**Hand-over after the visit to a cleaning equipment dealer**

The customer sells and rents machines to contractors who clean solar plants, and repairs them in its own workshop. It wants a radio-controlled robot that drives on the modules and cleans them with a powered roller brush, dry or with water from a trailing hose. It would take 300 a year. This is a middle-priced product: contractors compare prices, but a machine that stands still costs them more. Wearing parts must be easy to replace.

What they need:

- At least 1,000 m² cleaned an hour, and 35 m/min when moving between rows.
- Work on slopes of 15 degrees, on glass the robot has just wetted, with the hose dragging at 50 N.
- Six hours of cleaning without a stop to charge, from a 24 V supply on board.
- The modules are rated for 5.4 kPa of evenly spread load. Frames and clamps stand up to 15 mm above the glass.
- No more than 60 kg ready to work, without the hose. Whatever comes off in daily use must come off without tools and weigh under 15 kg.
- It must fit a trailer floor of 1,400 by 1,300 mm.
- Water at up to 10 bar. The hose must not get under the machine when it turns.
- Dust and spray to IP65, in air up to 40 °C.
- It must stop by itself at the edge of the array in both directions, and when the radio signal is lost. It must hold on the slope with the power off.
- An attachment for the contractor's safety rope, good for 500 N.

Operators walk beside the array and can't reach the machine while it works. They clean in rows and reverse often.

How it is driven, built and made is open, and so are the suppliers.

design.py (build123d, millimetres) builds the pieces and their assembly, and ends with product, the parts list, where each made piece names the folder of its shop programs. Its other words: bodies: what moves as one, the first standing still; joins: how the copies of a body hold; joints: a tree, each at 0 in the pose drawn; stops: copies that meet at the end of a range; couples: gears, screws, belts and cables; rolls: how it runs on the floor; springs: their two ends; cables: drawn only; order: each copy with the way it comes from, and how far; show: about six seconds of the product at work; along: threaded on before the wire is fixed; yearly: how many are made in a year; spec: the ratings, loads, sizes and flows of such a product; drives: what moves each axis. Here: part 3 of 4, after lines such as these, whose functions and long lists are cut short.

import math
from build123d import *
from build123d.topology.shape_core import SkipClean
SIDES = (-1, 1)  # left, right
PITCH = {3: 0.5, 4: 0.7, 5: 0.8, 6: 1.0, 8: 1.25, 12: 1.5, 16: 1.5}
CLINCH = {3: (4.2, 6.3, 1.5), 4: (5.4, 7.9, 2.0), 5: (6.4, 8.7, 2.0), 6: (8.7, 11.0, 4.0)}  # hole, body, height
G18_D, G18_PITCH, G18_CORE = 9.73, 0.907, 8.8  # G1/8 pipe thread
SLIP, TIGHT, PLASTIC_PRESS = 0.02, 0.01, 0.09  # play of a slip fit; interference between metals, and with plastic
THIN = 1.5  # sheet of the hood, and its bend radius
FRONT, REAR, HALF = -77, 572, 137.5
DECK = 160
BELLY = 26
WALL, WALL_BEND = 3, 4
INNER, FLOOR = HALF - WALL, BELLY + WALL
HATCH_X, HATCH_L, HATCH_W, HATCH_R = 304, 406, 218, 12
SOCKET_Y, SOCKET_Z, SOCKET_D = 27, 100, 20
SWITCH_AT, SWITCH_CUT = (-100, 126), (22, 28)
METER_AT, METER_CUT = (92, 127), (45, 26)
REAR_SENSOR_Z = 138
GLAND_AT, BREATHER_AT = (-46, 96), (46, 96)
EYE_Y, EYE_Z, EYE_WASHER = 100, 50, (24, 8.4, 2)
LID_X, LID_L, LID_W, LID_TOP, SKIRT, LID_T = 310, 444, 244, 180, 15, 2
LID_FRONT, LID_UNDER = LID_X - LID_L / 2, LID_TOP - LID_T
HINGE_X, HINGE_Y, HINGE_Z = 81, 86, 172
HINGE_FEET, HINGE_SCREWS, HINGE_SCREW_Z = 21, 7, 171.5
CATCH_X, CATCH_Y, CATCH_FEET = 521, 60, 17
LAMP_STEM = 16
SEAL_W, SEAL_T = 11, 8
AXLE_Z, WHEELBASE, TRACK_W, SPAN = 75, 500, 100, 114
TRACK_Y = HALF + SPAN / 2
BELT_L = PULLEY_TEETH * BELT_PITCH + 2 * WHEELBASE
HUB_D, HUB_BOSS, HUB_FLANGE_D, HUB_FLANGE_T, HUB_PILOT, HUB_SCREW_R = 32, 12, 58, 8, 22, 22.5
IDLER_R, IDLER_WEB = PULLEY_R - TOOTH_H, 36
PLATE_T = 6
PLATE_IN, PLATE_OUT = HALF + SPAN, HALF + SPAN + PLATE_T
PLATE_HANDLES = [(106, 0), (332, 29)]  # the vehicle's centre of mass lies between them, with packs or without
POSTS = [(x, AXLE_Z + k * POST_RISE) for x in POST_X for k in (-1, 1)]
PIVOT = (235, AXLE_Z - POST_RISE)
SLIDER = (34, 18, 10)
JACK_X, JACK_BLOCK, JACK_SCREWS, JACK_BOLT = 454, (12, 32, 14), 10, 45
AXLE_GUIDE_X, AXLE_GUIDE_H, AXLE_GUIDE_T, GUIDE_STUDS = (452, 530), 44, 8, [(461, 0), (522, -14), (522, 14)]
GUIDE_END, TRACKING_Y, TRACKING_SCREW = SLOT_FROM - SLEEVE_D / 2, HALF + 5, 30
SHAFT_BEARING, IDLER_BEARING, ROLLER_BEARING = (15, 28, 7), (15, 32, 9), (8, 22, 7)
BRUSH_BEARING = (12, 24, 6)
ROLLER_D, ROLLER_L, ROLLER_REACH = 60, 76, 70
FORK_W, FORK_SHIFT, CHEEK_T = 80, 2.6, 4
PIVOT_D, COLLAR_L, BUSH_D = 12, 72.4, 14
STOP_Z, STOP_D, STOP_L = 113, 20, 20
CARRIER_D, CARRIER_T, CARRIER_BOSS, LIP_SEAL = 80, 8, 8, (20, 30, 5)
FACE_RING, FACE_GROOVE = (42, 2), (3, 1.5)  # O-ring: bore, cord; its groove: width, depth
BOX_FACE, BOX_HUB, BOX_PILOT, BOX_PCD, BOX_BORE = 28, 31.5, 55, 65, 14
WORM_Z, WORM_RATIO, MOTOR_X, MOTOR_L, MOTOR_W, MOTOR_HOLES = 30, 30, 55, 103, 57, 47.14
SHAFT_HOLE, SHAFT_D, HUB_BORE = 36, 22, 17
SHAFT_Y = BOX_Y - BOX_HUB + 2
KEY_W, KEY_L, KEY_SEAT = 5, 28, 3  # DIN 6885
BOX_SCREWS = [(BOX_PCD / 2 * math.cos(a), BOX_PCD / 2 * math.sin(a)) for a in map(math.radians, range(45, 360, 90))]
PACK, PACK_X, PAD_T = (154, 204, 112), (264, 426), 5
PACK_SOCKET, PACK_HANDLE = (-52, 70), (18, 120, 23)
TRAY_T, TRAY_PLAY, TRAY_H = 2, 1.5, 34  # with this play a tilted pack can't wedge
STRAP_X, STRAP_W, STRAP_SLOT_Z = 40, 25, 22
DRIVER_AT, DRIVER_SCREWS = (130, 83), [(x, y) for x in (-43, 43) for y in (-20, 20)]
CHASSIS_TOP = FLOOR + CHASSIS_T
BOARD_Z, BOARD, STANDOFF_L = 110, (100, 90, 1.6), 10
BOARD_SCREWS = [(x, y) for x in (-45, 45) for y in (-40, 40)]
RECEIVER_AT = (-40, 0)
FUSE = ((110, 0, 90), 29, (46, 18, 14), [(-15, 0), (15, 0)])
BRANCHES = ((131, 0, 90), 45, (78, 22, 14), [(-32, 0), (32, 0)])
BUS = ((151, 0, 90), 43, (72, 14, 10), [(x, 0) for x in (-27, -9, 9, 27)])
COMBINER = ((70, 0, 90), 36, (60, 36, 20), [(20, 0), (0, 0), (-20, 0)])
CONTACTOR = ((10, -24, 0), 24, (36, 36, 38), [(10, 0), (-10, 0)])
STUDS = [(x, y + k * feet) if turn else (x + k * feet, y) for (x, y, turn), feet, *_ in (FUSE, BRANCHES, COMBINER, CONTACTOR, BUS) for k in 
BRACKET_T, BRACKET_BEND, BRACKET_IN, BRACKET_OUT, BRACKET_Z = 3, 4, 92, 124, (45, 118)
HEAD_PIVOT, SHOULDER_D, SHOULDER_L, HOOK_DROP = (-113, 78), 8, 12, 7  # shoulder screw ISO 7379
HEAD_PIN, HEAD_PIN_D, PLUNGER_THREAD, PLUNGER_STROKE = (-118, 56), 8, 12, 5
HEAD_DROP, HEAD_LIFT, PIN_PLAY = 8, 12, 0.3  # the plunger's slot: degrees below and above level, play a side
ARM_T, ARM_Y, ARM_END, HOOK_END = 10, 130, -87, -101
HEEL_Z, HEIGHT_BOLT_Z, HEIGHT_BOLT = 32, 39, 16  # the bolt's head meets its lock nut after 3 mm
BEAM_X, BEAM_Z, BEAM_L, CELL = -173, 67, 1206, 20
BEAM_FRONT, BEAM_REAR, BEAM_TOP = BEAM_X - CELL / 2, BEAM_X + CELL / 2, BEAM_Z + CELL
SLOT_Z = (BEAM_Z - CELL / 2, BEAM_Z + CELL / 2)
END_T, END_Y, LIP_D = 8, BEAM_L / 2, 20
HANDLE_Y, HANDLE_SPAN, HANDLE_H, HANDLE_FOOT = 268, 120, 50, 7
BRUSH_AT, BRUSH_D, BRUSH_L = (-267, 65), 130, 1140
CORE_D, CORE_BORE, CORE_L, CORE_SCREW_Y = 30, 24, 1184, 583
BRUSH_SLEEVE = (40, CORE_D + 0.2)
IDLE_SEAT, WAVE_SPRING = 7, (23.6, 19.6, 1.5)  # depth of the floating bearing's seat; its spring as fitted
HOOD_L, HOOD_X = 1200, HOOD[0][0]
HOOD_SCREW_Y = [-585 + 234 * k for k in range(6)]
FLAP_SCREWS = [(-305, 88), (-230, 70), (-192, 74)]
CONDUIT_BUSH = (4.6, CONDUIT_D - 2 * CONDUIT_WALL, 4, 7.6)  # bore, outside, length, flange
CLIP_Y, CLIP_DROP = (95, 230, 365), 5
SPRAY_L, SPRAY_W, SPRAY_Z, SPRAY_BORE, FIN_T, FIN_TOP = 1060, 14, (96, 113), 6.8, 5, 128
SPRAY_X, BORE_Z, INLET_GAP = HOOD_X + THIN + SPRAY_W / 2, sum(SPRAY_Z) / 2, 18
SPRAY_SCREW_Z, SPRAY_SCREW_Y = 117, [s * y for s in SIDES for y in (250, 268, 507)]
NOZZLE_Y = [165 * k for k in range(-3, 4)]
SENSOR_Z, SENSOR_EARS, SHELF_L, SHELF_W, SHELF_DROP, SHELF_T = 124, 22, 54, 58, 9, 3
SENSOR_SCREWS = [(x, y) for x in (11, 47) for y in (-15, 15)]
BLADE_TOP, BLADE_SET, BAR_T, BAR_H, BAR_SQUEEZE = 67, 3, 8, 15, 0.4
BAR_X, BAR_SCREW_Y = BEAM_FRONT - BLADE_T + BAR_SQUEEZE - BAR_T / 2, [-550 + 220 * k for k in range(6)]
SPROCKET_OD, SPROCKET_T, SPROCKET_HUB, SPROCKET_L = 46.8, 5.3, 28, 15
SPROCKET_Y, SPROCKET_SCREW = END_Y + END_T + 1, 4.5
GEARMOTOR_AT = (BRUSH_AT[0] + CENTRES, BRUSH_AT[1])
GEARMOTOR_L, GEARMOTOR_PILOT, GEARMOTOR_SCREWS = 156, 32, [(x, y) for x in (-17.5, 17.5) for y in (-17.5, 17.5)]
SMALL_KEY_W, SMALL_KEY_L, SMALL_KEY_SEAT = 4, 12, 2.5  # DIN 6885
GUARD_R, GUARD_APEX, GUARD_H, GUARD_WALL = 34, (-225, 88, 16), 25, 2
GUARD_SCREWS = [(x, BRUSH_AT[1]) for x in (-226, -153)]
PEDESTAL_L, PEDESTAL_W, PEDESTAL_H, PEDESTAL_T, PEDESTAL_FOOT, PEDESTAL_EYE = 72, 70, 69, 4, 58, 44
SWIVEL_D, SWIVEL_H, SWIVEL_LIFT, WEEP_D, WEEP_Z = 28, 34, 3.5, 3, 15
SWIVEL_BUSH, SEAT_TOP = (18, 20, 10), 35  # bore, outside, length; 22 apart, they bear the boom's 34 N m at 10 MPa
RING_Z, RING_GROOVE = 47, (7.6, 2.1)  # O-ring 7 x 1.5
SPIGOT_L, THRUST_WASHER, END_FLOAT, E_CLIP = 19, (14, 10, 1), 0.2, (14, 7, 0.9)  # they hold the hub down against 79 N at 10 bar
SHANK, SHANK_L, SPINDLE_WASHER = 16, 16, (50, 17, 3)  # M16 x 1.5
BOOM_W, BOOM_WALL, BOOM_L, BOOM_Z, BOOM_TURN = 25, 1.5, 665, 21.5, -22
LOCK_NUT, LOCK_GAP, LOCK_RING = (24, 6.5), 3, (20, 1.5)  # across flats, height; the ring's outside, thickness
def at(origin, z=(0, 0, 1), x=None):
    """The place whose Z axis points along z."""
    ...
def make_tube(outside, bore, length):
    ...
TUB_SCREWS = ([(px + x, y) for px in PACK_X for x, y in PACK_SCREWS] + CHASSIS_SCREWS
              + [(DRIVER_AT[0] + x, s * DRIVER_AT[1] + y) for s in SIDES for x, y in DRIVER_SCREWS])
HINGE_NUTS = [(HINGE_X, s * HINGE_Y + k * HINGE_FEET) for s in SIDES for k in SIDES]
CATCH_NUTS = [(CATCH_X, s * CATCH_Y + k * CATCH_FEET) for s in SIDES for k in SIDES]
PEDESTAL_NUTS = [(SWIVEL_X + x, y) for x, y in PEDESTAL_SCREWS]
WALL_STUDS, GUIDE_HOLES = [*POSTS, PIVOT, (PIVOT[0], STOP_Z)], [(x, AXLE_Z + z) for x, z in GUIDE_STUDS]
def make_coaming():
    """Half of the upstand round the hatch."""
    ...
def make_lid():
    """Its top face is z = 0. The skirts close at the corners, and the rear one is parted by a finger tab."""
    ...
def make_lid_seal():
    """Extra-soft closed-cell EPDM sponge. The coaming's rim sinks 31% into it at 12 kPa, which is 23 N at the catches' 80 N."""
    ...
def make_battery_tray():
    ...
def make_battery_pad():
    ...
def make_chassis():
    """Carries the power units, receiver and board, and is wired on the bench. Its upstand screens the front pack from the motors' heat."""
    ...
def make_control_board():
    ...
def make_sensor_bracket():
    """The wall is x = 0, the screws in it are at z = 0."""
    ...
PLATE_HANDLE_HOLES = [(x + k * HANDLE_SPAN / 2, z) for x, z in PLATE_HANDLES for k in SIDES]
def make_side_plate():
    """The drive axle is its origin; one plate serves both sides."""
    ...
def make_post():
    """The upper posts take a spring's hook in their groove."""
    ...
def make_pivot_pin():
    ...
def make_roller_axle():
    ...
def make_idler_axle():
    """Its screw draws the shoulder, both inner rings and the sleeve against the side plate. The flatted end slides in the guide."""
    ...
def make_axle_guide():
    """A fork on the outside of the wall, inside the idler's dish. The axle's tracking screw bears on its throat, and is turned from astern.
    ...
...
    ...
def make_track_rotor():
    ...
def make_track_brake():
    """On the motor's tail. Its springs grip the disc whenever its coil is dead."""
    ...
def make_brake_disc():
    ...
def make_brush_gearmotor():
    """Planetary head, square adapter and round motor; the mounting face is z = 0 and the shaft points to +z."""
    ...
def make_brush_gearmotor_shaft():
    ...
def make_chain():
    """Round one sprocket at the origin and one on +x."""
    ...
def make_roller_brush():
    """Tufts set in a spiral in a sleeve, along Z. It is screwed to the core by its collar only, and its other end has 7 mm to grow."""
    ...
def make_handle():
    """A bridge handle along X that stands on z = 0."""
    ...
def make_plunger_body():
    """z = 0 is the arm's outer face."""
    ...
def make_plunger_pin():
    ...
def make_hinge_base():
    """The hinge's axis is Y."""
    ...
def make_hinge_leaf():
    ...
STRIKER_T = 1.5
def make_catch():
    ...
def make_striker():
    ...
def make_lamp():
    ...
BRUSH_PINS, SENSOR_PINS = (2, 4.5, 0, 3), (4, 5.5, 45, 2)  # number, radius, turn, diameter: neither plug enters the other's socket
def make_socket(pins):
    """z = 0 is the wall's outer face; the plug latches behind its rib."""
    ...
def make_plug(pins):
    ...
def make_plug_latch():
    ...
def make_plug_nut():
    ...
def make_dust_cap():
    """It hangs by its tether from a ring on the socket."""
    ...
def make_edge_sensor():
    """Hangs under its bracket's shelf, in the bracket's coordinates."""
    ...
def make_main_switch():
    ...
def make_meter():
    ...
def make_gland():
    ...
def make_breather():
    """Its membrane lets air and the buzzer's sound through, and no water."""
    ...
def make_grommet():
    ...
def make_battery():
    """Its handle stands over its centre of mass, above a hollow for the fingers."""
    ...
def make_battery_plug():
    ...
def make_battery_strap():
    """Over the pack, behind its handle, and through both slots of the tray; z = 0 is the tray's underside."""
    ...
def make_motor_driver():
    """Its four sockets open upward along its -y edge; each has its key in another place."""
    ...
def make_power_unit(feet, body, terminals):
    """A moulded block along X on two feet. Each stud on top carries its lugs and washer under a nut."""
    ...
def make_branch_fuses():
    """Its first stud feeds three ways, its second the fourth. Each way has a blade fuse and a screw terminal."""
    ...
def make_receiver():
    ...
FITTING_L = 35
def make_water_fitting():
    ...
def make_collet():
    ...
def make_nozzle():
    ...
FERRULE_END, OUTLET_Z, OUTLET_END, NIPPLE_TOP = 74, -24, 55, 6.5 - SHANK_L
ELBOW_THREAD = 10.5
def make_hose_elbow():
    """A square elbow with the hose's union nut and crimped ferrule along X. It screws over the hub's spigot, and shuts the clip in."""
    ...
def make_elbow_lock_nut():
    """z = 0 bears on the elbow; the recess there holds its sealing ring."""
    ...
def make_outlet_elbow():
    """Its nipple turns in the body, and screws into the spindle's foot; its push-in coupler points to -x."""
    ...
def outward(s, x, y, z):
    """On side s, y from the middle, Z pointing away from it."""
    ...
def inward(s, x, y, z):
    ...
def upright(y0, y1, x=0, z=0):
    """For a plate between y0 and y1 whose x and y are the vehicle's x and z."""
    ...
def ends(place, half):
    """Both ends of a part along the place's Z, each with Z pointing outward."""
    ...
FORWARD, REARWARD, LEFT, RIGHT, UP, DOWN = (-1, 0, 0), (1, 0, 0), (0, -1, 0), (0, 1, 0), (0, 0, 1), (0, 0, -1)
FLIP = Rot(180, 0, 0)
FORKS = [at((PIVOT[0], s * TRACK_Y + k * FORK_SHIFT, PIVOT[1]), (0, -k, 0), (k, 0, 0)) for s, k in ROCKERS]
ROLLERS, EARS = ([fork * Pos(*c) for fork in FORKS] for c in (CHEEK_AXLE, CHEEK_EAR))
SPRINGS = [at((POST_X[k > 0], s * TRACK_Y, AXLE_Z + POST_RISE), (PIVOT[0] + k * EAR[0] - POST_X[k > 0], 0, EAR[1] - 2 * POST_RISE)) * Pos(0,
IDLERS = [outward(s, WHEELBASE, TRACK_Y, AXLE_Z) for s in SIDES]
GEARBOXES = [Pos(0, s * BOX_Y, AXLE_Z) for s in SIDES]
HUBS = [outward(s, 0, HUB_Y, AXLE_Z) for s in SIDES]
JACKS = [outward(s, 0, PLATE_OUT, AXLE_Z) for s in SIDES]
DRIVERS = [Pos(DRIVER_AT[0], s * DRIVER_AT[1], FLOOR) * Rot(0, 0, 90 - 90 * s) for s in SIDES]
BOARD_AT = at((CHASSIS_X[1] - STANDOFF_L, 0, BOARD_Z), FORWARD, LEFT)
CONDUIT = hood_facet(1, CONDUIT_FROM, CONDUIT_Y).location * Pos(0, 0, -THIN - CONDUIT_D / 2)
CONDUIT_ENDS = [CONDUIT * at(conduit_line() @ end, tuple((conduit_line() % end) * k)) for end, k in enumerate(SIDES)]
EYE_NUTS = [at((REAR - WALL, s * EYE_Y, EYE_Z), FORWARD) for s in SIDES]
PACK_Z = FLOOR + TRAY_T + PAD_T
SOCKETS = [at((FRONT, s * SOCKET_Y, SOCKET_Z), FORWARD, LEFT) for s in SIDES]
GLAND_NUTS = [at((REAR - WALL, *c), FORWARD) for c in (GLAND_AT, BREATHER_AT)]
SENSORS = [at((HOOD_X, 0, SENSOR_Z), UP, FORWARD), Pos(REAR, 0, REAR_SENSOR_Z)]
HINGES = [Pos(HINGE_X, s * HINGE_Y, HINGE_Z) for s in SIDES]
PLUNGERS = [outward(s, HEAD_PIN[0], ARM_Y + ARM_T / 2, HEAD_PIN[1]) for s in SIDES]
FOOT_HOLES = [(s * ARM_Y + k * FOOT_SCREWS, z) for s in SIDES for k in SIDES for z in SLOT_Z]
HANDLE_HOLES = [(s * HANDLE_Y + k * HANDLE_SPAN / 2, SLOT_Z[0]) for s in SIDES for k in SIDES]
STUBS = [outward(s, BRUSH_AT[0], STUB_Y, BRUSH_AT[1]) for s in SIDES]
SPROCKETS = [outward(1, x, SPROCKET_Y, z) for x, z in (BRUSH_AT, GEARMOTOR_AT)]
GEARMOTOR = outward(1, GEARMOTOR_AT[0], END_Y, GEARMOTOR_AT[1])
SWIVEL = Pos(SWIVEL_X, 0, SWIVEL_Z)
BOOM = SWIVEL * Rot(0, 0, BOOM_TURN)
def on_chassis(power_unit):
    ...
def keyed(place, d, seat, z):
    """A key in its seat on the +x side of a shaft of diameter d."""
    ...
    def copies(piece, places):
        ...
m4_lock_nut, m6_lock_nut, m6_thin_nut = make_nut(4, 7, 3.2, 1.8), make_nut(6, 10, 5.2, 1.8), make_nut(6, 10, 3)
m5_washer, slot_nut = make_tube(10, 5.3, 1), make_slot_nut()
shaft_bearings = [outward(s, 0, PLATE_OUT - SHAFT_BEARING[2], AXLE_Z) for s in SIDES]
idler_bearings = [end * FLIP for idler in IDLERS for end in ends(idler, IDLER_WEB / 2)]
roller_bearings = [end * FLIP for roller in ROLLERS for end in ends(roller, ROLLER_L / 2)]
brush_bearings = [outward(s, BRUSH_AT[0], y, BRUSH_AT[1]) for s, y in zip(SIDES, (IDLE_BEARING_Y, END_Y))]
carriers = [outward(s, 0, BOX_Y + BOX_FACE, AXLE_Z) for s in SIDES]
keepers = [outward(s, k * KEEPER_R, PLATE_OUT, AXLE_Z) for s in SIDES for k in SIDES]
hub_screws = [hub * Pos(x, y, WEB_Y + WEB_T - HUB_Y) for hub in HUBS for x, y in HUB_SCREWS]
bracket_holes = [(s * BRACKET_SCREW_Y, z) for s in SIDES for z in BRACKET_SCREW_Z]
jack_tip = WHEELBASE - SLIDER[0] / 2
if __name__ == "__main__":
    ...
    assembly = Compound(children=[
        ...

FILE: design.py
        *copies(make_coaming(), [Pos(HATCH_X, 0, DECK) * Rot(0, 0, a) for a in (180, 0)]),  # Coaming
        *copies(make_clinch_nut(5), [at((x, y, DECK - 2 * WALL), DOWN) for x, y in PEDESTAL_NUTS]),  # Pedestal nut
        *copies(make_clinch_nut(3), [at((x, y, DECK - WALL), DOWN) for x, y in HINGE_NUTS + CATCH_NUTS]),  # Deck nut
        *copies(make_clinch_nut(4), [at((REAR - WALL, s * SENSOR_EARS, REAR_SENSOR_Z), FORWARD) for s in SIDES]),  # Rear wall nut
        *copies(make_eye_bolt(), [at((REAR, s * EYE_Y, EYE_Z), REARWARD) for s in SIDES]),  # Rope eye
        *copies(make_tube(*EYE_WASHER), EYE_NUTS),  # Eye washer
        *copies(make_nut(8, 13, 6.8), [place * Pos(0, 0, EYE_WASHER[2]) for place in EYE_NUTS]),  # Eye nut

        Pos(LID_X, 0, LID_TOP) * make_lid(),  # Lid-1
        Pos(HATCH_X, 0, LID_UNDER - SEAL_T) * make_lid_seal(),  # Lid seal-1
        Pos(LID_X, 0, LID_TOP) * make_lamp(),  # Lamp-1
        at((LID_X, 0, LID_UNDER), DOWN) * make_nut(LAMP_STEM, 24, 8),  # Lamp nut-1
        *copies(make_hinge_base(), HINGES),  # Hinge base
        *copies(make_hinge_leaf(), HINGES),  # Hinge leaf
        *copies(make_cap_screw(3, 12), [Pos(x, y, DECK + 7) for x, y in HINGE_NUTS]),  # Hinge screw
        *copies(make_button_screw(3, 6), [at((LID_FRONT + LID_T, s * HINGE_Y + k * HINGE_SCREWS, HINGE_SCREW_Z), REARWARD) for s in SIDES for k in SIDES]),  # Leaf screw
        *copies(make_catch(), [Pos(CATCH_X, s * CATCH_Y, DECK) for s in SIDES]),  # Catch
        *copies(make_button_screw(3, 8), [Pos(x, y, DECK + 3) for x, y in CATCH_NUTS]),  # Catch screw
        *copies(make_striker(), [Pos(CATCH_X, s * CATCH_Y, LID_UNDER - STRIKER_T) for s in SIDES]),  # Striker

        *copies(make_gearbox_case(), GEARBOXES),  # Gearbox case
        *copies(make_gearbox_wheel(), GEARBOXES),  # Gearbox wheel
        *copies(make_gearbox_worm(), GEARBOXES),  # Gearbox worm
        *copies(make_track_motor(), GEARBOXES),  # Track motor
        *copies(make_track_rotor(), GEARBOXES),  # Track rotor
        *copies(make_track_brake(), GEARBOXES),  # Track brake
        *copies(make_brake_disc(), GEARBOXES),  # Brake disc
        *copies(make_cap_screw(4, 12), [box * ALONG_X * Pos(x, y, MOTOR_X + 5) for box in GEARBOXES for x, y in MOTOR_SCREWS]),  # Motor screw
        *copies(make_seal_carrier(), carriers),  # Seal carrier
        *copies(make_o_ring(*FACE_RING), [place * Pos(0, 0, CARRIER_T - FACE_GROOVE[1] / 2) for place in carriers]),  # Carrier ring
        *copies(make_lip_seal(), [place * Pos(0, 0, CARRIER_L - LIP_SEAL[2]) for place in carriers]),  # Shaft seal
        *copies(make_button_screw(6, 20), [outward(s, x, HALF, AXLE_Z + z) for s in SIDES for x, z in BOX_SCREWS]),  # Gearbox screw
        *copies(make_drive_shaft(), [outward(s, 0, SHAFT_Y, AXLE_Z) for s in SIDES]),  # Drive shaft
        *copies(make_key(KEY_W, KEY_L), [keyed(outward(s, 0, SHAFT_Y, AXLE_Z), d, KEY_SEAT, z) for s in SIDES for d, z in SHAFT_KEYS]),  # Shaft key
        *copies(make_pulley_hub(), HUBS),  # Pulley hub
        *copies(make_set_screw(5, 6), [hub * at(((SLIP - HUB_BORE) / 2 - 6, 0, HUB_BOSS / 2), FORWARD) for hub in HUBS]),  # Hub set screw
        *copies(make_drive_pulley(), [outward(s, 0, TRACK_Y, AXLE_Z) for s in SIDES]),  # Drive pulley
        *copies(m5_washer, hub_screws),  # Pulley washer
        *copies(make_cap_screw(5, 20), [place * Pos(0, 0, 1) for place in hub_screws]),  # Pulley screw
        *copies(make_inner_ring(SHAFT_BEARING), shaft_bearings),  # Shaft bearing inner
        *copies(make_outer_ring(SHAFT_BEARING), shaft_bearings),  # Shaft bearing outer
        *copies(m5_washer, keepers),  # Keeper washer
        *copies(make_button_screw(5, 6), [place * Pos(0, 0, 1) for place in keepers]),  # Keeper screw
        *copies(make_tube(18, 6.4, 1.6), [outward(s, 0, PLATE_OUT, AXLE_Z) for s in SIDES]),  # Shaft washer
        *copies(make_button_screw(6, 12), [outward(s, 0, PLATE_OUT + 1.6, AXLE_Z) for s in SIDES]),  # Shaft screw

        *copies(make_track_belt(), [Pos(0, s * TRACK_Y, AXLE_Z) for s in SIDES]),  # Track belt
        *copies(make_track_tread(), [Pos(0, s * TRACK_Y, AXLE_Z) for s in SIDES]),  # Track tread
        *copies(make_side_plate(), [upright(s * PLATE_IN, s * PLATE_OUT, 0, AXLE_Z) for s in SIDES]),  # Side plate
        *copies(make_post(), [outward(s, x, TRACK_Y, z) for s in SIDES for x, z in POSTS]),  # Post
        *copies(make_pivot_pin(), [outward(s, PIVOT[0], TRACK_Y, PIVOT[1]) for s in SIDES]),  # Pivot pin
        *copies(make_rocker_stop(), [outward(s, PIVOT[0], HALF, STOP_Z) for s in SIDES]),  # Rocker stop
        *copies(make_button_screw(6, 20), [outward(s, x, PLATE_OUT, z) for s in SIDES for x, z in (*POSTS, PIVOT)]),  # Plate screw

        *copies(make_idler(), IDLERS),  # Idler
        *copies(make_idler_axle(), IDLERS),  # Idler axle
        *copies(make_inner_ring(IDLER_BEARING), idler_bearings),  # Idler bearing inner
        *copies(make_outer_ring(IDLER_BEARING), idler_bearings),  # Idler bearing outer
        *copies(make_idler_spacer(), [idler * Pos(0, 0, IDLER_BEARING[2] - IDLER_WEB / 2) for idler in IDLERS]),  # Idler spacer
        *copies(make_idler_sleeve(), [idler * Pos(0, 0, IDLER_WEB / 2) for idler in IDLERS]),  # Idler sleeve
        *copies(make_axle_guide(), [upright(s * HALF, s * (HALF + AXLE_GUIDE_T), 0, AXLE_Z) for s in SIDES]),  # Axle guide
        *copies(m6_lock_nut, [outward(s, x, HALF + AXLE_GUIDE_T, z) for s in SIDES for x, z in GUIDE_HOLES]),  # Guide nut
        *copies(make_set_screw(5, TRACKING_SCREW), [at((GUIDE_END + TRACKING_SCREW, s * TRACKING_Y, AXLE_Z), REARWARD) for s in SIDES]),  # Tracking screw
        *copies(make_slider(), [jack * Pos(WHEELBASE, 0) for jack in JACKS]),  # Slider
        *copies(make_button_screw(8, 30), [jack * Pos(WHEELBASE, 0, SLIDER[2]) for jack in JACKS]),  # Axle screw
        *copies(make_jack_block(), [jack * Pos(JACK_X, 0) for jack in JACKS]),  # Jack block
        *copies(make_button_screw(5, 16), [jack * at((JACK_X, k * JACK_SCREWS, -PLATE_T), DOWN) for jack in JACKS for k in SIDES]),  # Jack screw
        *copies(make_hex_bolt(6, JACK_BOLT), [jack * at((jack_tip - JACK_BOLT, 0, JACK_BLOCK[2] / 2), FORWARD) for jack in JACKS]),  # Jack bolt
        *copies(m6_thin_nut, [jack * at((JACK_X - JACK_BLOCK[0] / 2, 0, JACK_BLOCK[2] / 2), FORWARD) for jack in JACKS]),  # Jack nut

        *copies(make_rocker_cheek(), [fork * Pos(0, 0, z) for fork in FORKS for z in (-FORK_W / 2 - CHEEK_T, FORK_W / 2)]),  # Rocker cheek
        *copies(make_bush(PIVOT_D, BUSH_D, CHEEK_T, 20), [end * FLIP for fork in FORKS for end in ends(fork, FORK_W / 2)]),  # Rocker bush
        *copies(make_roller(), ROLLERS),  # Roller
        *copies(make_roller_axle(), ROLLERS),  # Roller axle

        *copies(make_inner_ring(ROLLER_BEARING), roller_bearings),  # Roller bearing inner
        *copies(make_outer_ring(ROLLER_BEARING), roller_bearings),  # Roller bearing outer
        *copies(make_axle_ring(), [end for roller in ROLLERS for end in ends(roller, ROLLER_L / 2)]),  # Axle ring
        *copies(make_spring_pin(), EARS),  # Spring pin
        *copies(make_button_screw(5, 12), [end for pair in zip(ROLLERS, EARS) for bar in pair for end in ends(bar, FORK_W / 2 + CHEEK_T)]),  # Cheek screw
        *copies(make_front_spring(), SPRINGS[::2]),  # Front spring
        *copies(make_rear_spring(), SPRINGS[1::2]),  # Rear spring

        *copies(make_battery_tray(), [Pos(x, 0, FLOOR) for x in PACK_X]),  # Battery tray
        *copies(make_battery_pad(), [Pos(x, 0, FLOOR + TRAY_T) for x in PACK_X]),  # Battery pad
        *copies(make_battery(), [Pos(x, 0, PACK_Z) for x in PACK_X]),  # Battery
        *copies(make_battery_strap(), [Pos(x + STRAP_X, 0, FLOOR) for x in PACK_X]),  # Battery strap
        *copies(make_battery_plug(), [Pos(x + PACK_SOCKET[0], PACK_SOCKET[1], PACK_Z + PACK[2]) for x in PACK_X]),  # Battery plug
        *copies(make_clinch_nut(4), [Pos(x, y, FLOOR + TRAY_T) for x, y in TUB_SCREWS[:12]]),  # Tray nut
        *copies(make_button_screw(4, 8), [at((x, y, BELLY), DOWN) for x, y in TUB_SCREWS[:12]]),  # Tray screw
        *copies(make_motor_driver(), DRIVERS),  # Motor driver
        *copies(make_button_screw(4, 8), [at((x, y, BELLY), DOWN) for x, y in TUB_SCREWS[12:]]),  # Driver screw
        Pos(0, 0, FLOOR) * make_chassis(),  # Chassis-1
        *copies(make_tube(CLINCH[3][0], 3, STANDOFF_L), [BOARD_AT * Pos(x, y, -STANDOFF_L) for x, y in BOARD_SCREWS]),  # Standoff
        BOARD_AT * make_control_board(),  # Control board-1
        *copies(make_button_screw(3, 6), [BOARD_AT * Pos(x, y, BOARD[2]) for x, y in BOARD_SCREWS]),  # Board screw
        *copies(make_stud(4, 12), [Pos(x, y, FLOOR) for x, y in STUDS]),  # Stud
        *copies(m4_lock_nut, [Pos(x, y, CHASSIS_TOP + 3) for x, y in STUDS]),  # Stud nut
        on_chassis(COMBINER) * make_power_unit(*COMBINER[1:]),  # Pack combiner-1
        on_chassis(FUSE) * make_power_unit(*FUSE[1:]),  # Fuse holder-1
        on_chassis(BRANCHES) * make_branch_fuses(),  # Branch fuses-1
        on_chassis(CONTACTOR) * make_power_unit(*CONTACTOR[1:]),  # Contactor-1
        on_chassis(BUS) * make_power_unit(*BUS[1:]),  # Bus block-1
        Pos(*RECEIVER_AT, CHASSIS_TOP) * make_receiver(),  # Receiver-1
        at((REAR, *SWITCH_AT), REARWARD) * make_main_switch(),  # Main switch-1
        at((REAR, *METER_AT), REARWARD) * make_meter(),  # Meter-1
        at((REAR, *GLAND_AT), REARWARD) * make_gland(),  # Gland-1
        at((REAR, *BREATHER_AT), REARWARD) * make_breather(),  # Breather-1
        *copies(make_nut(12, 17, 4), GLAND_NUTS),  # Gland nut
        SOCKETS[0] * make_socket(SENSOR_PINS),  # Sensor socket-1
        SOCKETS[1] * make_socket(BRUSH_PINS),  # Socket-1
        *copies(make_nut(SOCKET_D, 25, 4), [place * at((0, 0, -WALL), DOWN) for place in SOCKETS]),  # Socket nut
        *copies(make_dust_cap(), SOCKETS),  # Dust cap
        SOCKETS[0] * make_plug(SENSOR_PINS),  # Sensor plug-1
        SOCKETS[0] * make_plug_latch(),  # Sensor plug latch-1
        SOCKETS[0] * make_plug_nut(),  # Sensor plug nut-1
        SOCKETS[1] * make_plug(BRUSH_PINS),  # Plug-1
        SOCKETS[1] * make_plug_latch(),  # Plug latch-1
        SOCKETS[1] * make_plug_nut(),  # Plug nut-1
        *copies(make_sensor_bracket(), SENSORS),  # Sensor bracket
        *copies(make_edge_sensor(), SENSORS),  # Edge sensor
        *copies(make_button_screw(3, 10), [place * Pos(x, y, -SHELF_DROP) for place in SENSORS for x, y in SENSOR_SCREWS]),  # Sensor screw
        *copies(make_button_screw(4, 10), [place * at((SHELF_T, k * SENSOR_EARS, 0), REARWARD) for place in SENSORS for k in SIDES]),  # Shelf screw

        Location() * make_left_head_bracket(),  # Left head bracket-1
        Location() * make_right_head_bracket(),  # Right head bracket-1
        *copies(make_button_screw(6, 12), [at((FRONT - BRACKET_T, y, z), FORWARD) for y, z in bracket_holes]),  # Bracket screw
        *copies(make_clinch_nut(6), [at((FRONT + WALL, y, z), REARWARD) for y, z in bracket_holes]),  # Bracket nut
        *copies(make_shoulder_screw(), [outward(s, HEAD_PIVOT[0], BRACKET_OUT, HEAD_PIVOT[1]) for s in SIDES]),  # Pivot screw
        *copies(m6_lock_nut, [inward(s, HEAD_PIVOT[0], BRACKET_OUT - BRACKET_T, HEAD_PIVOT[1]) for s in SIDES]),  # Pivot nut
        *copies(make_head_arm(), [upright(s * ARM_Y - ARM_T / 2, s * ARM_Y + ARM_T / 2) for s in SIDES]),  # Head arm
        *copies(make_arm_foot(), [at((ARM_FRONT, s * ARM_Y, BEAM_Z), FORWARD) for s in SIDES]),  # Arm foot
        *copies(make_countersunk_screw(5, 20), [at((BEAM_REAR, s * ARM_Y, z), FORWARD) for s in SIDES for z in SLOT_Z]),  # Arm screw
        *copies(make_cap_screw(5, 10), [at((ARM_FRONT, y, z), REARWARD) for y, z in FOOT_HOLES]),  # Foot screw
        *copies(make_hex_bolt(6, HEIGHT_BOLT), [at((FRONT - 4, s * ARM_Y, HEIGHT_BOLT_Z), REARWARD, UP) for s in SIDES]),  # Height bolt
        *copies(m6_thin_nut, [at((ARM_END, s * ARM_Y, HEIGHT_BOLT_Z), REARWARD, UP) for s in SIDES]),  # Height nut
        *copies(make_plunger_body(), PLUNGERS),  # Plunger body
        *copies(make_plunger_pin(), PLUNGERS),  # Plunger pin

        at((BEAM_X, 0, BEAM_Z), RIGHT, UP) * make_crossbeam(),  # Crossbeam-1
        *copies(slot_nut, [at((BEAM_REAR, y, z), REARWARD, UP) for y, z in FOOT_HOLES + HANDLE_HOLES]),  # Slot nut
        *copies(slot_nut, [at((BEAM_FRONT, y, SLOT_Z[0]), FORWARD, UP) for y in BAR_SCREW_Y]),  # Slot nut
        *copies(slot_nut, [Pos(BEAM_X, y, BEAM_TOP) for y in HOOD_SCREW_Y]),  # Slot nut
        *copies(make_cable_clip(), [at((BEAM_X, y, BEAM_Z - CELL), DOWN) for y in CLIP_Y]),  # Cable clip
        *copies(make_handle(), [at((BEAM_REAR, s * HANDLE_Y, SLOT_Z[0]), REARWARD) for s in SIDES]
                + [outward(s, x, PLATE_OUT, AXLE_Z + z) for s in SIDES for x, z in PLATE_HANDLES]),  # Handle
        *copies(make_cap_screw(5, 12), [at((BEAM_REAR + HANDLE_FOOT, y, z), REARWARD) for y, z in HANDLE_HOLES]
                + [outward(s, x, PLATE_OUT + HANDLE_FOOT, AXLE_Z + z) for s in SIDES for x, z in PLATE_HANDLE_HOLES]),  # Handle screw
        upright(0, 0) * make_squeegee(),  # Squeegee-1
        upright(0, 0, BAR_X, SLOT_Z[0]) * make_squeegee_bar(),  # Squeegee bar-1
        *copies(make_button_screw(5, 16), [at((BAR_X - BAR_T / 2, y, SLOT_Z[0]), FORWARD) for y in BAR_SCREW_Y]),  # Bar screw
        *copies(make_button_screw(4, 16), [outward(s, BAR_X, END_Y + END_T, SLOT_Z[0]) for s in SIDES]),  # Bar end screw
        upright(-END_Y, -END_Y - END_T) * make_end_arm(),  # End arm-1
        upright(END_Y, END_Y + END_T) * make_drive_plate(),  # Drive plate-1
        *copies(make_cap_screw(5, 20), [outward(s, BEAM_X, END_Y + END_T, z) for s in SIDES for z in SLOT_Z]),  # Beam screw
        outward(1, BRUSH_AT[0], 0, BRUSH_AT[1]) * make_roller_brush(),  # Roller brush-1
        outward(1, BRUSH_AT[0], 0, BRUSH_AT[1]) * make_brush_core(),  # Brush core-1
        STUBS[0] * make_idle_stub(),  # Idle stub-1
        STUBS[1] * make_drive_stub(),  # Drive stub-1
        *copies(make_button_screw(6, 12), [STUBS[0] * at((0, k * CORE_D / 2, CORE_SCREW_Y - STUB_Y), (0, k, 0)) for k in SIDES]),  # Core screw
        *copies(make_button_screw(6, 16), [STUBS[1] * at((0, k * BRUSH_SLEEVE[0] / 2, CORE_SCREW_Y - STUB_Y), (0, k, 0)) for k in SIDES]),  # Collar screw
        *copies(make_brush_inner_ring(), brush_bearings),  # Brush bearing inner
        *copies(make_brush_outer_ring(), brush_bearings),  # Brush bearing outer
        brush_bearings[0] * Pos(0, 0, BRUSH_BEARING[2]) * make_tube(*WAVE_SPRING),  # Wave spring-1
        GEARMOTOR * make_brush_gearmotor(),  # Brush gearmotor-1
        GEARMOTOR * make_brush_gearmotor_shaft(),  # Brush gearmotor shaft-1
        *copies(m5_washer, [GEARMOTOR * Pos(x, y, END_T) for x, y in GEARMOTOR_SCREWS]),  # Gearmotor washer
        *copies(make_hex_bolt(5, 16), [GEARMOTOR * Pos(x, y, END_T + 1) for x, y in GEARMOTOR_SCREWS]),  # Gearmotor screw
        *copies(make_sprocket(), SPROCKETS),  # Sprocket
        *copies(make_key(SMALL_KEY_W, SMALL_KEY_L), [keyed(place, SPROCKET_BORE, SMALL_KEY_SEAT, SPROCKET_L / 2) for place in SPROCKETS]),  # Sprocket key
        *copies(make_set_screw(4, 8), [place * at((0, -SPROCKET_BORE / 2 - 8, SPROCKET_SCREW), LEFT) for place in SPROCKETS]),  # Sprocket set screw
        SPROCKETS[0] * Pos(0, 0, SPROCKET_L - SPROCKET_T / 2) * make_chain(),  # Chain-1
        upright(END_Y + END_T, END_Y + END_T + GUARD_H) * make_chain_guard(),  # Chain guard-1
        *copies(make_button_screw(4, 30), [outward(1, x, END_Y + END_T + GUARD_H, z) for x, z in GUARD_SCREWS]),  # Guard screw

        Location() * make_hood(),  # Hood-1
        *copies(make_hood_cap(), [upright(s * (HOOD_L / 2 - THIN), s * HOOD_L / 2) for s in SIDES]),  # Hood cap
        *copies(make_button_screw(5, 6), [Pos(BEAM_X, y, BEAM_TOP + THIN) for y in HOOD_SCREW_Y]),  # Hood screw
        *copies(make_button_screw(4, 8), [outward(s, x, HOOD_L / 2, z) for s in SIDES for x, z in FLAP_SCREWS]),  # Flap screw
        *copies(m4_lock_nut, [inward(s, x, HOOD_L / 2 - THIN, z) for s in SIDES for x, z in FLAP_SCREWS]),  # Flap nut
        CONDUIT * make_conduit(),  # Conduit-1
        *copies(make_bush(*CONDUIT_BUSH), CONDUIT_ENDS),  # Conduit bush
        *copies(make_grommet(), [plane.location for plane in GROMMETS]),  # Grommet
        upright(0, 0, SPRAY_X, BORE_Z) * make_spray_bar(),  # Spray bar-1
        *copies(make_button_screw(4, 6), [at((HOOD_X, y, SPRAY_SCREW_Z), FORWARD) for y in SPRAY_SCREW_Y]),  # Spray bar screw
        *copies(make_set_screw(8, 8), [outward(s, SPRAY_X, SPRAY_L / 2, BORE_Z) for s in SIDES]),  # Spray bar plug
        *copies(make_nozzle(), [at((SPRAY_X, y, SPRAY_Z[0]), DOWN, RIGHT) for y in NOZZLE_Y]),  # Nozzle
        Pos(SPRAY_X, 0, SPRAY_Z[1]) * make_water_fitting(),  # Water fitting-1
        Pos(SPRAY_X, 0, SPRAY_Z[1] + FITTING_L - 4) * make_collet(),  # Fitting collet-1

        SWIVEL * make_pedestal(),  # Pedestal-1
        *copies(make_button_screw(5, 16), [Pos(x, y, DECK + PEDESTAL_T) for x, y in PEDESTAL_NUTS]),  # Pedestal screw
        SWIVEL * make_spindle(),  # Spindle-1
        SWIVEL * at((0, 0, -PEDESTAL_T), DOWN) * make_tube(*SPINDLE_WASHER),  # Spindle washer-1
        SWIVEL * at((0, 0, -PEDESTAL_T - SPINDLE_WASHER[2]), DOWN) * make_nut(SHANK, 24, 8),  # Spindle nut-1
        SWIVEL * make_outlet_elbow(),  # Outlet elbow-1
        SWIVEL * Pos(0, 0, RING_Z) * make_o_ring(7, 1.5),  # Swivel seal-1
        BOOM * make_swivel_hub(),  # Swivel hub-1
        SWIVEL * at((0, 0, SWIVEL_LIFT), DOWN) * make_bush(*SWIVEL_BUSH[:2], SWIVEL_BUSH[2] - 1, 26),  # Lower swivel bush-1
        SWIVEL * Pos(0, 0, SEAT_TOP) * make_bush(*SWIVEL_BUSH),  # Upper swivel bush-1
        SWIVEL * Pos(0, 0, SPIGOT_TOP) * make_tube(*THRUST_WASHER),  # Thrust washer-1
        SWIVEL * Pos(0, 0, CLIP_Z) * make_e_clip(),  # Swivel clip-1
        BOOM * Pos(0, 0, BOOM_Z) * make_boom(),  # Boom-1
        BOOM * at((0, 0, ELBOW_FOOT), DOWN) * make_elbow_lock_nut(),  # Elbow lock nut-1
        BOOM * at((0, 0, ELBOW_FOOT), DOWN) * make_tube(LOCK_RING[0], SHANK, LOCK_RING[1]),  # Elbow seal-1
        BOOM * make_hose_elbow(),  # Hose elbow-1
    ])


# ---------------------------------------------------------------- product

SHEET, BAR, PROFILE, STAINLESS, FREE_CUTTING, ACETAL = "aluminium 5052-H32", "aluminium 6061-T6", "aluminium 6063-T6", "stainless steel 304", "stainless steel 303", "acetal (POM)"
BLACK, WHITE_PAINT, WHITE, YELLOW = "#17181a paint", "#f2f3f1 paint", "#e9ecef plastic", "#f7d708 plastic"
MADE = {
    "Tub": (SHEET, WHITE_PAINT), "Deck": (SHEET, WHITE_PAINT), "Deck beam": (SHEET, WHITE_PAINT), "Coaming": (SHEET, WHITE_PAINT), "Lid": (SHEET, WHITE_PAINT), "Lid seal": ("foam", "black rubber"),
    "Battery tray": (SHEET, "aluminium"), "Battery pad": ("rubber EPDM", "black rubber"), "Chassis": (SHEET, "aluminium"), "Control board": ("FR4", "green plastic"),
    "Sensor bracket": (SHEET, BLACK), "Seal carrier": (BAR, "aluminium"),
    "Drive shaft": ("stainless steel 17-4PH", "stainless steel"), "Pulley hub": (BAR, "aluminium"), "Drive pulley": (ACETAL, WHITE), "Side plate": (BAR, "aluminium"),
    "Post": (BAR, BLACK), "Pivot pin": (FREE_CUTTING, "stainless steel"), "Rocker stop": (BAR, "aluminium"), "Idler": (ACETAL, WHITE),
    "Idler axle": (FREE_CUTTING, "stainless steel"), "Idler spacer": (BAR, "aluminium"), "Idler sleeve": (BAR, "aluminium"), "Slider": (BAR, "aluminium"),
    "Jack block": (BAR, "aluminium"), "Rocker cheek": (BAR, "aluminium"), "Roller": (ACETAL, "#c4c7cb plastic"), "Roller axle": (FREE_CUTTING, "stainless steel"),
    "Axle ring": (BAR, "aluminium"), "Spring pin": (FREE_CUTTING, "stainless steel"),
    "Front spring": (STAINLESS, "stainless steel"), "Rear spring": (STAINLESS, "stainless steel"),
    "Left head bracket": (STAINLESS, "stainless steel"), "Right head bracket": (STAINLESS, "stainless steel"), "Head arm": (BAR, "aluminium"), "Arm foot": (BAR, "aluminium"),
    "Crossbeam": (PROFILE, "aluminium"), "End arm": (BAR, "aluminium"), "Drive plate": (BAR, "aluminium"), "Squeegee": ("silicone", "#dcdedd plastic"),
    "Squeegee bar": (BAR, "aluminium"), "Idle stub": (FREE_CUTTING, "stainless steel"), "Drive stub": (FREE_CUTTING, "stainless steel"),
    "Sprocket": (FREE_CUTTING, "stainless steel"), "Chain guard": ("PA12", "black plastic"), "Hood": (SHEET, BLACK), "Hood cap": (SHEET, BLACK),
    "Spray bar": (PROFILE, "aluminium"), "Pedestal": (STAINLESS, BLACK), "Spindle": (FREE_CUTTING, "stainless steel"), "Swivel hub": (BAR, "aluminium"),
    "Boom": (PROFILE, "aluminium"), "Axle guide": (BAR, "aluminium"), "Brush core": (PROFILE, "aluminium"), "Conduit": (PROFILE, BLACK),
}
# Fasteners are A2 stainless, and those without a lock nut are set in thread locker; the tracking screws have a nylon patch.
# Bearings are stainless, with rubber seals.
STANDARD = {
    "Pedestal nut": "CLINCH M5", "Deck nut": "CLINCH M3", "Rear wall nut": "CLINCH M4", "Tray nut": "CLINCH M4", "Standoff": "STANDOFF M3x10", "Stud": "STUD M4x12",
    "Wall stud": "STUD M6x16", "Guide stud": "STUD M6x20", "Guide nut": "ISO7040 M6", "Tracking screw": "ISO4026 M5x30", "Eye nut": "ISO4032 M8",
    "Hinge screw": "ISO4762 M3x12", "Leaf screw": "ISO7380 M3x6", "Catch screw": "ISO7380 M3x8", "Motor screw": "ISO4762 M4x12", "Gearbox screw": "ISO7380 M6x20",
    "Hub set screw": "ISO4026 M5x6", "Pulley washer": "ISO7089 M5", "Pulley screw": "ISO4762 M5x20", "Keeper washer": "ISO7089 M5", "Keeper screw": "ISO7380 M5x6",
    "Shaft screw": "ISO7380 M6x12", "Plate screw": "ISO7380 M6x20", "Axle screw": "ISO7380 M8x30", "Jack screw": "ISO7380 M5x16",
    "Jack bolt": "ISO4017 M6x45", "Jack nut": "ISO4035 M6", "Cheek screw": "ISO7380 M5x12", "Tray screw": "ISO7380 M4x8", "Driver screw": "ISO7380 M4x8",
    "Board screw": "ISO7380 M3x6", "Stud nut": "ISO10511 M4", "Sensor screw": "ISO7380 M3x10", "Shelf screw": "ISO7380 M4x10", "Bracket screw": "ISO7380 M6x12",
    "Bracket nut": "CLINCH M6", "Pivot nut": "ISO7040 M6", "Gearmotor washer": "ISO7089 M5", "Arm screw": "ISO10642 M5x20", "Foot screw": "ISO4762 M5x10",
    "Height bolt": "ISO4017 M6x16", "Height nut": "ISO4035 M6", "Handle screw": "ISO4762 M5x12", "Bar screw": "ISO7380 M5x16", "Bar end screw": "ISO7380 M4x16",
    "Beam screw": "ISO4762 M5x20", "Core screw": "ISO7380 M6x12", "Gearmotor screw": "ISO4017 M5x16", "Sprocket set screw": "ISO4026 M4x8", "Guard screw": "ISO7380 M4x30",
    "Hood screw": "ISO7380 M5x6", "Flap screw": "ISO7380 M4x8", "Flap nut": "ISO10511 M4", "Spray bar screw": "ISO7380 M4x6", "Spray bar plug": "ISO4026 M8x8",
    "Pedestal screw": "ISO7380 M5x16", "Spindle nut": "ISO4035 M16x1.5", "Lamp nut": "ISO4035 M16x1.5", "Swivel clip": "DIN6799 7", "Collar screw": "ISO7380 M6x16",
    **{f"{name} bearing {ring}": f"BEARING {size}" for name, size in (("Shaft", 6902), ("Idler", 6002), ("Roller", 608), ("Brush", 6901)) for ring in ("inner", "outer")},
}


def thread(d, z0, z1, place=Location(), male=False, pitch=None):
    return {"male": male, "d": d, "pitch": pitch or PITCH[d], "from": list((place * Pos(0, 0, z0)).position), "to": list((place * Pos(0, 0, z1)).position)}


def unit(name, material, finish, grams, *threads):
    return {"bought": name, "material": material, "finish": finish, "grams": grams, **({"threads": list(threads)} if threads else {})}


GEARBOX = "worm gearbox NMRV030 30:1, NEMA 23 input"
MOTOR = "brushless motor NEMA 23, 24 V 200 W 3000 rpm, with Hall sensors and spring-applied brake 0.3 N m"
GEARMOTOR_NAME, BELT = "geared DC motor 24 V 150 W, 8:1, 375 rpm, IP65", f"track belt TK10-{BELT_L} x 100, K13 guide, diamond rubber tread"
HINGE, PLUNGER = "friction torque hinge 54 mm 0.8 N m", "spring index plunger M12x1.5 with rest position, 8 mm pin, pull ring"
PLUG, SENSOR_PLUG = "waterproof cable plug size 20, 2 pins 20 A IP67", "waterproof cable plug size 20, 4 pins 5 A IP67"
FITTING, SEALING_NUT = "push-in water fitting G1/8 to 8 mm tube, long, 16 bar", "sealing lock nut M16x1.5 with PTFE thread seal, 16 bar"
# Packs and all other electrics in the body are ordered for air of 60 C
UNITS = {
    "Gearbox case": unit(GEARBOX, "aluminium", "#aeb4b9 paint", 800, *[thread(6, k * BOX_FACE, k * (BOX_FACE - 11), ALONG_Y * Pos(*c)) for k in SIDES for c in BOX_SCREWS],
                         *[thread(4, MOTOR_X, MOTOR_X - 9, ALONG_X * Pos(*c)) for c in MOTOR_SCREWS]),
    "Gearbox wheel": unit(GEARBOX, "bronze", "bronze", 280), "Gearbox worm": unit(GEARBOX, "steel", "steel", 120),
    "Track motor": unit(MOTOR, "steel", "black paint", 950), "Track rotor": unit(MOTOR, "steel", "steel", 330),
    "Track brake": unit(MOTOR, "steel", "zinc steel", 130), "Brake disc": unit(MOTOR, "steel", "steel", 12),
    "Track belt": unit(BELT, "TPU", "#eceae2 plastic", 670), "Track tread": unit(BELT, "rubber NR", "#151515 rubber", 527),
    "Shaft key": unit("parallel key DIN 6885 A 5x5x28", "steel", "steel", 5), "Sprocket key": unit("parallel key DIN 6885 A 4x4x12", "steel", "steel", 1.4),
    "Shaft washer": unit("large washer ISO 7093 M6", STAINLESS, "stainless steel", 3), "Rocker bush": unit("flanged polymer plain bush 12 x 14 x 5", "acetal (POM)", "dark grey plastic", 0.5),
    "Slot nut": unit("slot nut M5 for 6 mm slots", STAINLESS, "stainless steel", 2, thread(5, -0.8, -5)),
    "Cable clip": unit("cable clip 6 mm for 6 mm slots", "PA6", "black plastic", 1),
    "Pivot screw": unit("shoulder screw ISO 7379 8 x 12, M6", STAINLESS, "stainless steel", 12, thread(6, 0, -SHOULDER_THREAD, male=True)),
    "Rope eye": unit("eye bolt DIN 580 M8, 140 kg", "stainless steel 316", "stainless steel", 55, thread(8, 0, -EYE_THREAD, male=True)),
    "Eye washer": unit("large washer ISO 7093 M8", STAINLESS, "stainless steel", 6),
    "Handle": unit("bridge handle, 120 between screws", "PA6-GF30", YELLOW, 55),
    "Plunger body": unit(PLUNGER, STAINLESS, "stainless steel", 22, thread(PLUNGER_THREAD, 0, -ARM_T, male=True)), "Plunger pin": unit(PLUNGER, STAINLESS, "stainless steel", 11),
    "Hinge base": unit(HINGE, "zinc", "black paint", 26),
    "Hinge leaf": unit(HINGE, "zinc", "black paint", 20, *[thread(3, 0, -4.6, at((LID_FRONT - HINGE_X, k * HINGE_SCREWS, HINGE_SCREW_Z - HINGE_Z), REARWARD)) for k in SIDES]),
    "Catch": unit("magnetic catch 40 N", "ABS", "light grey plastic", 16), "Striker": unit("steel striker for a magnetic catch", "stainless steel 430", "stainless steel", 4),
    "Lamp": unit("LED dome lamp 24 V 2 W with 2.4 GHz aerial, IP67", "PC", "#f2f0ee plastic", 45, thread(LAMP_STEM, 0, -12, male=True)),
    "Socket": unit("waterproof panel socket size 20, 2 pins 20 A IP67", "PBT-GF30", "black plastic", 18, thread(SOCKET_D, 0, -16, male=True, pitch=1)),
    "Sensor socket": unit("waterproof panel socket size 20, 4 pins 5 A IP67", "PBT-GF30", "black plastic", 18, thread(SOCKET_D, 0, -16, male=True, pitch=1)),
    "Socket nut": unit("lock nut M20x1", "PA6", "black plastic", 2, thread(SOCKET_D, 0, 4, pitch=1)),
    "Plug": unit(PLUG, "PA6", YELLOW, 26), "Plug latch": unit(PLUG, STAINLESS, "stainless steel", 2), "Plug nut": unit(PLUG, "PA6", "black plastic", 7),
    "Sensor plug": unit(SENSOR_PLUG, "PA6", YELLOW, 26), "Sensor plug latch": unit(SENSOR_PLUG, STAINLESS, "stainless steel", 2),
    "Sensor plug nut": unit(SENSOR_PLUG, "PA6", "black plastic", 7),
    "Dust cap": unit("tethered dust cap size 20", "silicone", YELLOW, 4),
    "Edge sensor": unit("ultrasonic range sensor 5 V 10 mA IP67", "ABS", "black plastic", 32, *[thread(3, 0, -8, Pos(x, y, -SHELF_DROP - SHELF_T)) for x, y in SENSOR_SCREWS]),
    "Main switch": unit("sealed snap-in rocker switch 24 V 16 A IP65", "PA6", "#b3201c plastic", 16), "Meter": unit("snap-in battery meter 24 V 0.2 W IP65", "ABS", "black plastic", 22),
    "Gland": unit("cable gland M12x1.5 IP68", "PA6", "black plastic", 5, thread(12, 0, -8, male=True)), "Gland nut": unit("lock nut M12x1.5", "PA6", "black plastic", 1, thread(12, 0, 4)),
    "Breather": unit("membrane breather M12x1.5 IP68", "PA6", "black plastic", 3, thread(12, 0, -10, male=True)),
    "Conduit bush": unit("push-in cable bush for a 6 mm bore", "PA6", "black plastic", 0.1),
    "Grommet": unit("grommet 12 x 8 for 1.5 sheet", "rubber EPDM", "black rubber", 0.5),
    "Battery": unit("lithium-ion battery pack 24 V 58 Ah with handle, protection board (BMS), 50 A fuse and thermistor", "ABS", "#27509c plastic", 7200),
    "Battery plug": unit("two-pole battery plug XT90 45 A", "PA6", YELLOW, 12), "Battery strap": unit("webbing strap 25 mm with cam buckle", "fabric", "black fabric", 30),
    "Motor driver": unit("brushless motor driver 24 V 15 A, 30 A peak, with Hall and brake inputs and brake chopper", "aluminium", "#2b2f36 paint", 190, *[thread(4, 0, 6, Pos(*c)) for c in DRIVER_SCREWS]),
    "Fuse holder": unit("fuse holder with MIDI fuse 32 V 40 A", "PA6", "#b3201c plastic", 45), "Contactor": unit("DC contactor relay 24 V 80 A, coil 2 W", "PBT-GF30", "black plastic", 120),
    "Pack combiner": unit("ideal-diode battery combiner 24 V, two inputs of 50 A", "aluminium", "black paint", 110),
    "Branch fuses": unit("four-way split-bus fuse block with blade fuses 32 V, 20, 20, 20 and 3 A", "PA6", "black plastic", 75),
    "Bus block": unit("negative busbar 100 A with four M6 studs", "PA6", "dark grey plastic", 70),
    "Receiver": unit("radio receiver 2.4 GHz 5 V 0.5 W, SBUS with failsafe, and stop relay 24 V 3 A that opens on the transmitter's stop or a lost signal", "ABS", "black plastic", 30),
    "Roller brush": unit("roller brush 130 x 1140, nylon 612 bristles in a PP sleeve for a 30 mm shaft", "PP", "#0e0e10 plastic", 1550),
    "Wave spring": unit("wave spring washer for 24 mm bearings, 3 free, 30 N at 1.5", "stainless spring steel 301", "stainless steel", 0.5),
    "Brush gearmotor": unit(GEARMOTOR_NAME, "steel", "stainless steel", 1700, *[thread(5, 0, -10, Pos(*c)) for c in GEARMOTOR_SCREWS]),
    "Brush gearmotor shaft": unit(GEARMOTOR_NAME, "steel", "steel", 60), "Chain": unit("roller chain 06B-1, 46 links, stainless", STAINLESS, "stainless steel", 180),
    "Nozzle": unit("flat fan nozzle M6, 110 degrees, 1.0 mm", "brass", "nickel", 4, thread(6, 0, -4.5, male=True)),
    "Water fitting": unit(FITTING, "brass", "nickel", 18, thread(G18_D, 0, -4.5, male=True, pitch=G18_PITCH)), "Fitting collet": unit(FITTING, "acetal (POM)", "#1f5fe0 plastic", 0.5),
    "Hose elbow": unit("hose elbow M16x1.5 female with crimped ferrule", STAINLESS, "chrome", 130, thread(SHANK, ELBOW_FOOT, ELBOW_FOOT + ELBOW_THREAD)),
    "Elbow lock nut": unit(SEALING_NUT, STAINLESS, "stainless steel", 14, thread(SHANK, LOCK_RING[1], LOCK_NUT[1])), "Elbow seal": unit(SEALING_NUT, "PTFE", WHITE, 0.4),
    "Outlet elbow": unit("swivel elbow G1/8 with push-in coupler for 8 mm tube, 16 bar", "brass", "nickel", 80, thread(G18_D, -SHANK_L, NIPPLE_TOP, male=True, pitch=G18_PITCH)),
    "Spindle washer": unit("large washer ISO 7093 M16", STAINLESS, "stainless steel", 41),
    "Lower swivel bush": unit("flanged polymer plain bush 18 x 20 x 10", ACETAL, "dark grey plastic", 1.1),
    "Upper swivel bush": unit("polymer plain bush 18 x 20 x 10", ACETAL, "dark grey plastic", 0.8),
    "Thrust washer": unit("polymer thrust washer 10 x 14 x 1", ACETAL, "dark grey plastic", 0.1),
    "Shaft seal": unit("radial shaft seal 20 x 30 x 5 with stainless spring", "rubber NBR", "black rubber", 4),
    "Swivel seal": {"bought": "ORING 7x1.5", "material": "rubber EPDM"}, "Carrier ring": {"bought": "ORING 42x2", "material": "rubber EPDM"},
}


def ids(name, first=1, last=None):
    return [f"{name}-{k}" for k in range(first, (last or first) + 1)]

def share(n, **each):
    """The n-th set of copies; each keyword is a piece's name and how many a set has."""
    return [copy for name, count in each.items() for copy in ids(name.replace("_", " "), n * count + 1, (n + 1) * count)]


def pairs(name, others, how, first=1):
    return [[f"{name}-{k}", other, how] for k, other in enumerate(others, first)]


def twice(copies):
    return [copy for copy in copies for _ in SIDES]


SIDE_NAMES = ("left", "right")
ROCKER_NAMES = [f"{side} {end}" for side in SIDE_NAMES for end in ("front", "rear")]
bodies = {"frame": ["Tub-1"]}
for n, side in enumerate(SIDE_NAMES):
    bodies[f"{side} track"] = share(n, Gearbox_wheel=1, Drive_shaft=1, Shaft_key=2, Pulley_hub=1, Hub_set_screw=1, Drive_pulley=1, Pulley_washer=6, Pulley_screw=6,
                                    Shaft_bearing_inner=1, Shaft_washer=1, Shaft_screw=1)
    bodies[f"{side} motor"] = share(n, Track_rotor=1, Brake_disc=1, Gearbox_worm=1)
    bodies[f"{side} idler"] = share(n, Idler=1, Idler_bearing_outer=2)
    bodies[f"{side} pin"] = share(n, Plunger_pin=1)
for n, name in enumerate(ROCKER_NAMES):
    bodies[f"{name} rocker"] = share(n, Rocker_cheek=2, Rocker_bush=2, Roller_axle=1, Roller_bearing_inner=2, Axle_ring=2, Spring_pin=1, Cheek_screw=4)
    bodies[f"{name} roller"] = share(n, Roller=1, Roller_bearing_outer=2)
bodies["lid"] = share(0, Lid=1, Lid_seal=1, Lamp=1, Lamp_nut=1, Hinge_leaf=2, Leaf_screw=4, Striker=2)
bodies["head"] = share(0, Crossbeam=1, Slot_nut=24, Cable_clip=3, Head_arm=2, Arm_foot=2, Arm_screw=4, Foot_screw=8, Height_bolt=2, Height_nut=2, Plunger_body=2, Handle=2,
                       Handle_screw=4, Squeegee=1, Squeegee_bar=1, Bar_screw=6, Bar_end_screw=2, End_arm=1, Drive_plate=1, Beam_screw=4, Brush_bearing_outer=2, Wave_spring=1,
                       Brush_gearmotor=1, Gearmotor_washer=4, Gearmotor_screw=4, Chain=1, Chain_guard=1, Guard_screw=2, Hood=1, Hood_cap=2, Conduit=1, Hood_screw=6,
                       Flap_screw=6, Flap_nut=6, Grommet=2, Conduit_bush=2, Spray_bar=1, Spray_bar_screw=6, Spray_bar_plug=2, Nozzle=7, Water_fitting=1, Fitting_collet=1,
                       Sensor_bracket=1, Edge_sensor=1, Sensor_screw=4, Shelf_screw=2)
bodies["brush"] = share(0, Roller_brush=1, Brush_core=1, Idle_stub=1, Drive_stub=1, Core_screw=2, Collar_screw=2, Brush_bearing_inner=2, Sprocket=1, Sprocket_key=1,
                        Sprocket_set_screw=1)
bodies["brush motor"] = ["Brush gearmotor shaft-1", *share(1, Sprocket=1, Sprocket_key=1, Sprocket_set_screw=1)]
bodies["boom"] = share(0, Swivel_hub=1, Boom=1, Hose_elbow=1, Elbow_lock_nut=1, Elbow_seal=1, Thrust_washer=1, Lower_swivel_bush=1, Upper_swivel_bush=1)

# Water fittings, nozzles and plugs are set in thread sealant. Panel parts, the rope eyes and every screw through the body or lid are bedded in
# sealant, which keeps water out and holds nothing
joins = [
    ["Deck-1", "Tub-1", "weld"], ["Deck beam-1", "Tub-1", "weld"], ["Coaming-1", "Coaming-2", "weld"], *pairs("Coaming", twice(["Deck-1"]), "weld"),  # TIG, all round
    ["Deck beam-1", "Deck-1", "weld"],  # stitched along its rear flange, through the hatch
    *pairs("Hood cap", twice(["Hood-1"]), "weld"), ["Conduit-1", "Hood-1", "weld"], ["Boom-1", "Swivel hub-1", "weld"],
    *pairs("Wall stud", ["Tub-1"] * 12, "press"), *pairs("Guide stud", ["Tub-1"] * 6, "press"),
    *pairs("Pedestal nut", ["Deck beam-1"] * 4, "press"), *pairs("Deck nut", ["Deck-1"] * 8, "press"), *pairs("Rear wall nut", ["Deck-1"] * 2, "press"),
    *pairs("Bracket nut", ["Deck-1"] * 6, "press"), *pairs("Tray nut", ["Battery tray-1"] * 4 + ["Battery tray-2"] * 4 + ["Chassis-1"] * 4, "press"),
    *pairs("Standoff", ["Chassis-1"] * 4, "press"), *pairs("Stud", ["Chassis-1"] * len(STUDS), "press"),
    ["Lid seal-1", "Lid-1", "glue"], *pairs("Striker", ["Lid-1"] * 2, "glue"), *pairs("Battery pad", ids("Battery tray", 1, 2), "glue"),
    ["Receiver-1", "Chassis-1", "glue"],  # on foam tape
    ["Fitting collet-1", "Water fitting-1", "press"],  # captive in the fitting as sold
    *pairs("Battery strap", ids("Battery tray", 1, 2), "tie"), *pairs("Battery strap", ids("Battery", 1, 2), "tie"),  # through the slots, buckled tight
    *pairs("Battery plug", ids("Battery", 1, 2), "press"),  # held by its two sprung contacts, and pulled by hand
    ["Main switch-1", "Deck-1", "snap"], ["Meter-1", "Deck-1", "snap"], ["Plug-1", "Socket-1", "snap"], ["Sensor plug-1", "Sensor socket-1", "snap"],
    *pairs("Grommet", twice(["Hood-1"]), "snap"), *pairs("Conduit bush", twice(["Conduit-1"]), "press"), *pairs("Cable clip", ["Crossbeam-1"] * 3, "clamp"),
    *pairs("Shaft bearing inner", ids("Drive shaft", 1, 2), "press"), *pairs("Brush bearing inner", ["Idle stub-1", "Drive stub-1"], "press"),
    # Each acetal wheel is also shut in between its two bearings, whose inner rings the axle's screws clamp
    *pairs("Idler bearing outer", twice(ids("Idler", 1, 2)), "press"), *pairs("Roller bearing outer", twice(ids("Roller", 1, 4)), "press"),
    *pairs("Rocker bush", ids("Rocker cheek", 1, 8), "press"), *pairs("Shaft seal", ids("Seal carrier", 1, 2), "press"),
    ["Lower swivel bush-1", "Swivel hub-1", "press"], ["Upper swivel bush-1", "Swivel hub-1", "press"],
]

ROCKER_SWING, LID_SWING = 16.8, 91


def hinge(name, on, where, axis=RIGHT, **more):
    return {"name": name, "type": "hinge", "on": on, "moves": name, "at": list(where), "axis": list(axis), **more}


# The head hangs by its hooks, lies on its height bolts and rides up over module frames. It is drawn with the bristles just touching; for
# work the bolts are screwed in up to 3 mm, where their heads meet the lock nuts, which lowers the brush by up to 12. With both plungers latched out it lifts off its hooks.
# The idlers' axles are set from outside, 19 forward to 4 back, by jack bolt and tracking screw, and the brush's gearmotor in its slots.
joints = [hinge("head", "frame", (HEAD_PIVOT[0], 0, HEAD_PIVOT[1]), range=[0, HEAD_LIFT], holds_by="load"),
          hinge("brush", "head", (BRUSH_AT[0], 0, BRUSH_AT[1])), hinge("brush motor", "head", (GEARMOTOR_AT[0], END_Y, GEARMOTOR_AT[1])),
          hinge("boom", "frame", SWIVEL.position, UP, holds_by="load"),
          hinge("lid", "frame", (HINGE_X, 0, HINGE_Z), LEFT, range=[0, LID_SWING], after={"boom": 125}, holds_by=["Hinge leaf-1", "Hinge base-1"])]
stops = [{"joint": "head", "at": 0, "between": ["Height bolt-1", "Deck-1"]}, {"joint": "head", "at": HEAD_LIFT, "between": ["Plunger pin-1", "Left head bracket-1"]},
         {"joint": "lid", "at": 0, "between": ["Striker-1", "Catch-1"]}, {"joint": "lid", "at": LID_SWING, "between": ["Lid-1", "Pedestal-1"]}]
couples = [{"follows": "brush motor", "drive": "brush", "between": ["Sprocket-2", "Sprocket-1"], "belt": "Chain-1"}]
springs = []

# Tracks: 0.64 N m x 30 x 0.6 for the worm, 100 rpm, 44 m/min, which the controller limits to 20 in reverse; 314 N together, of which 15 degrees
# of slope, hose, brush and starting take 294.
# Cleaning takes about 120 N at 20 m/min, and leaves 65 W in the body, which warm it by 10 K; the board's thermistor slows the tracks from 60 C.
# Brush: 0.48 N m x 8 x 0.85 at 8 A, 375 rpm; its peak takes 17.5 A
drives = [{"joint": "brush", "by": ["Brush gearmotor-1", "Brush gearmotor shaft-1"], "rated": 3.2, "peak": 7, "speed": 2250}]
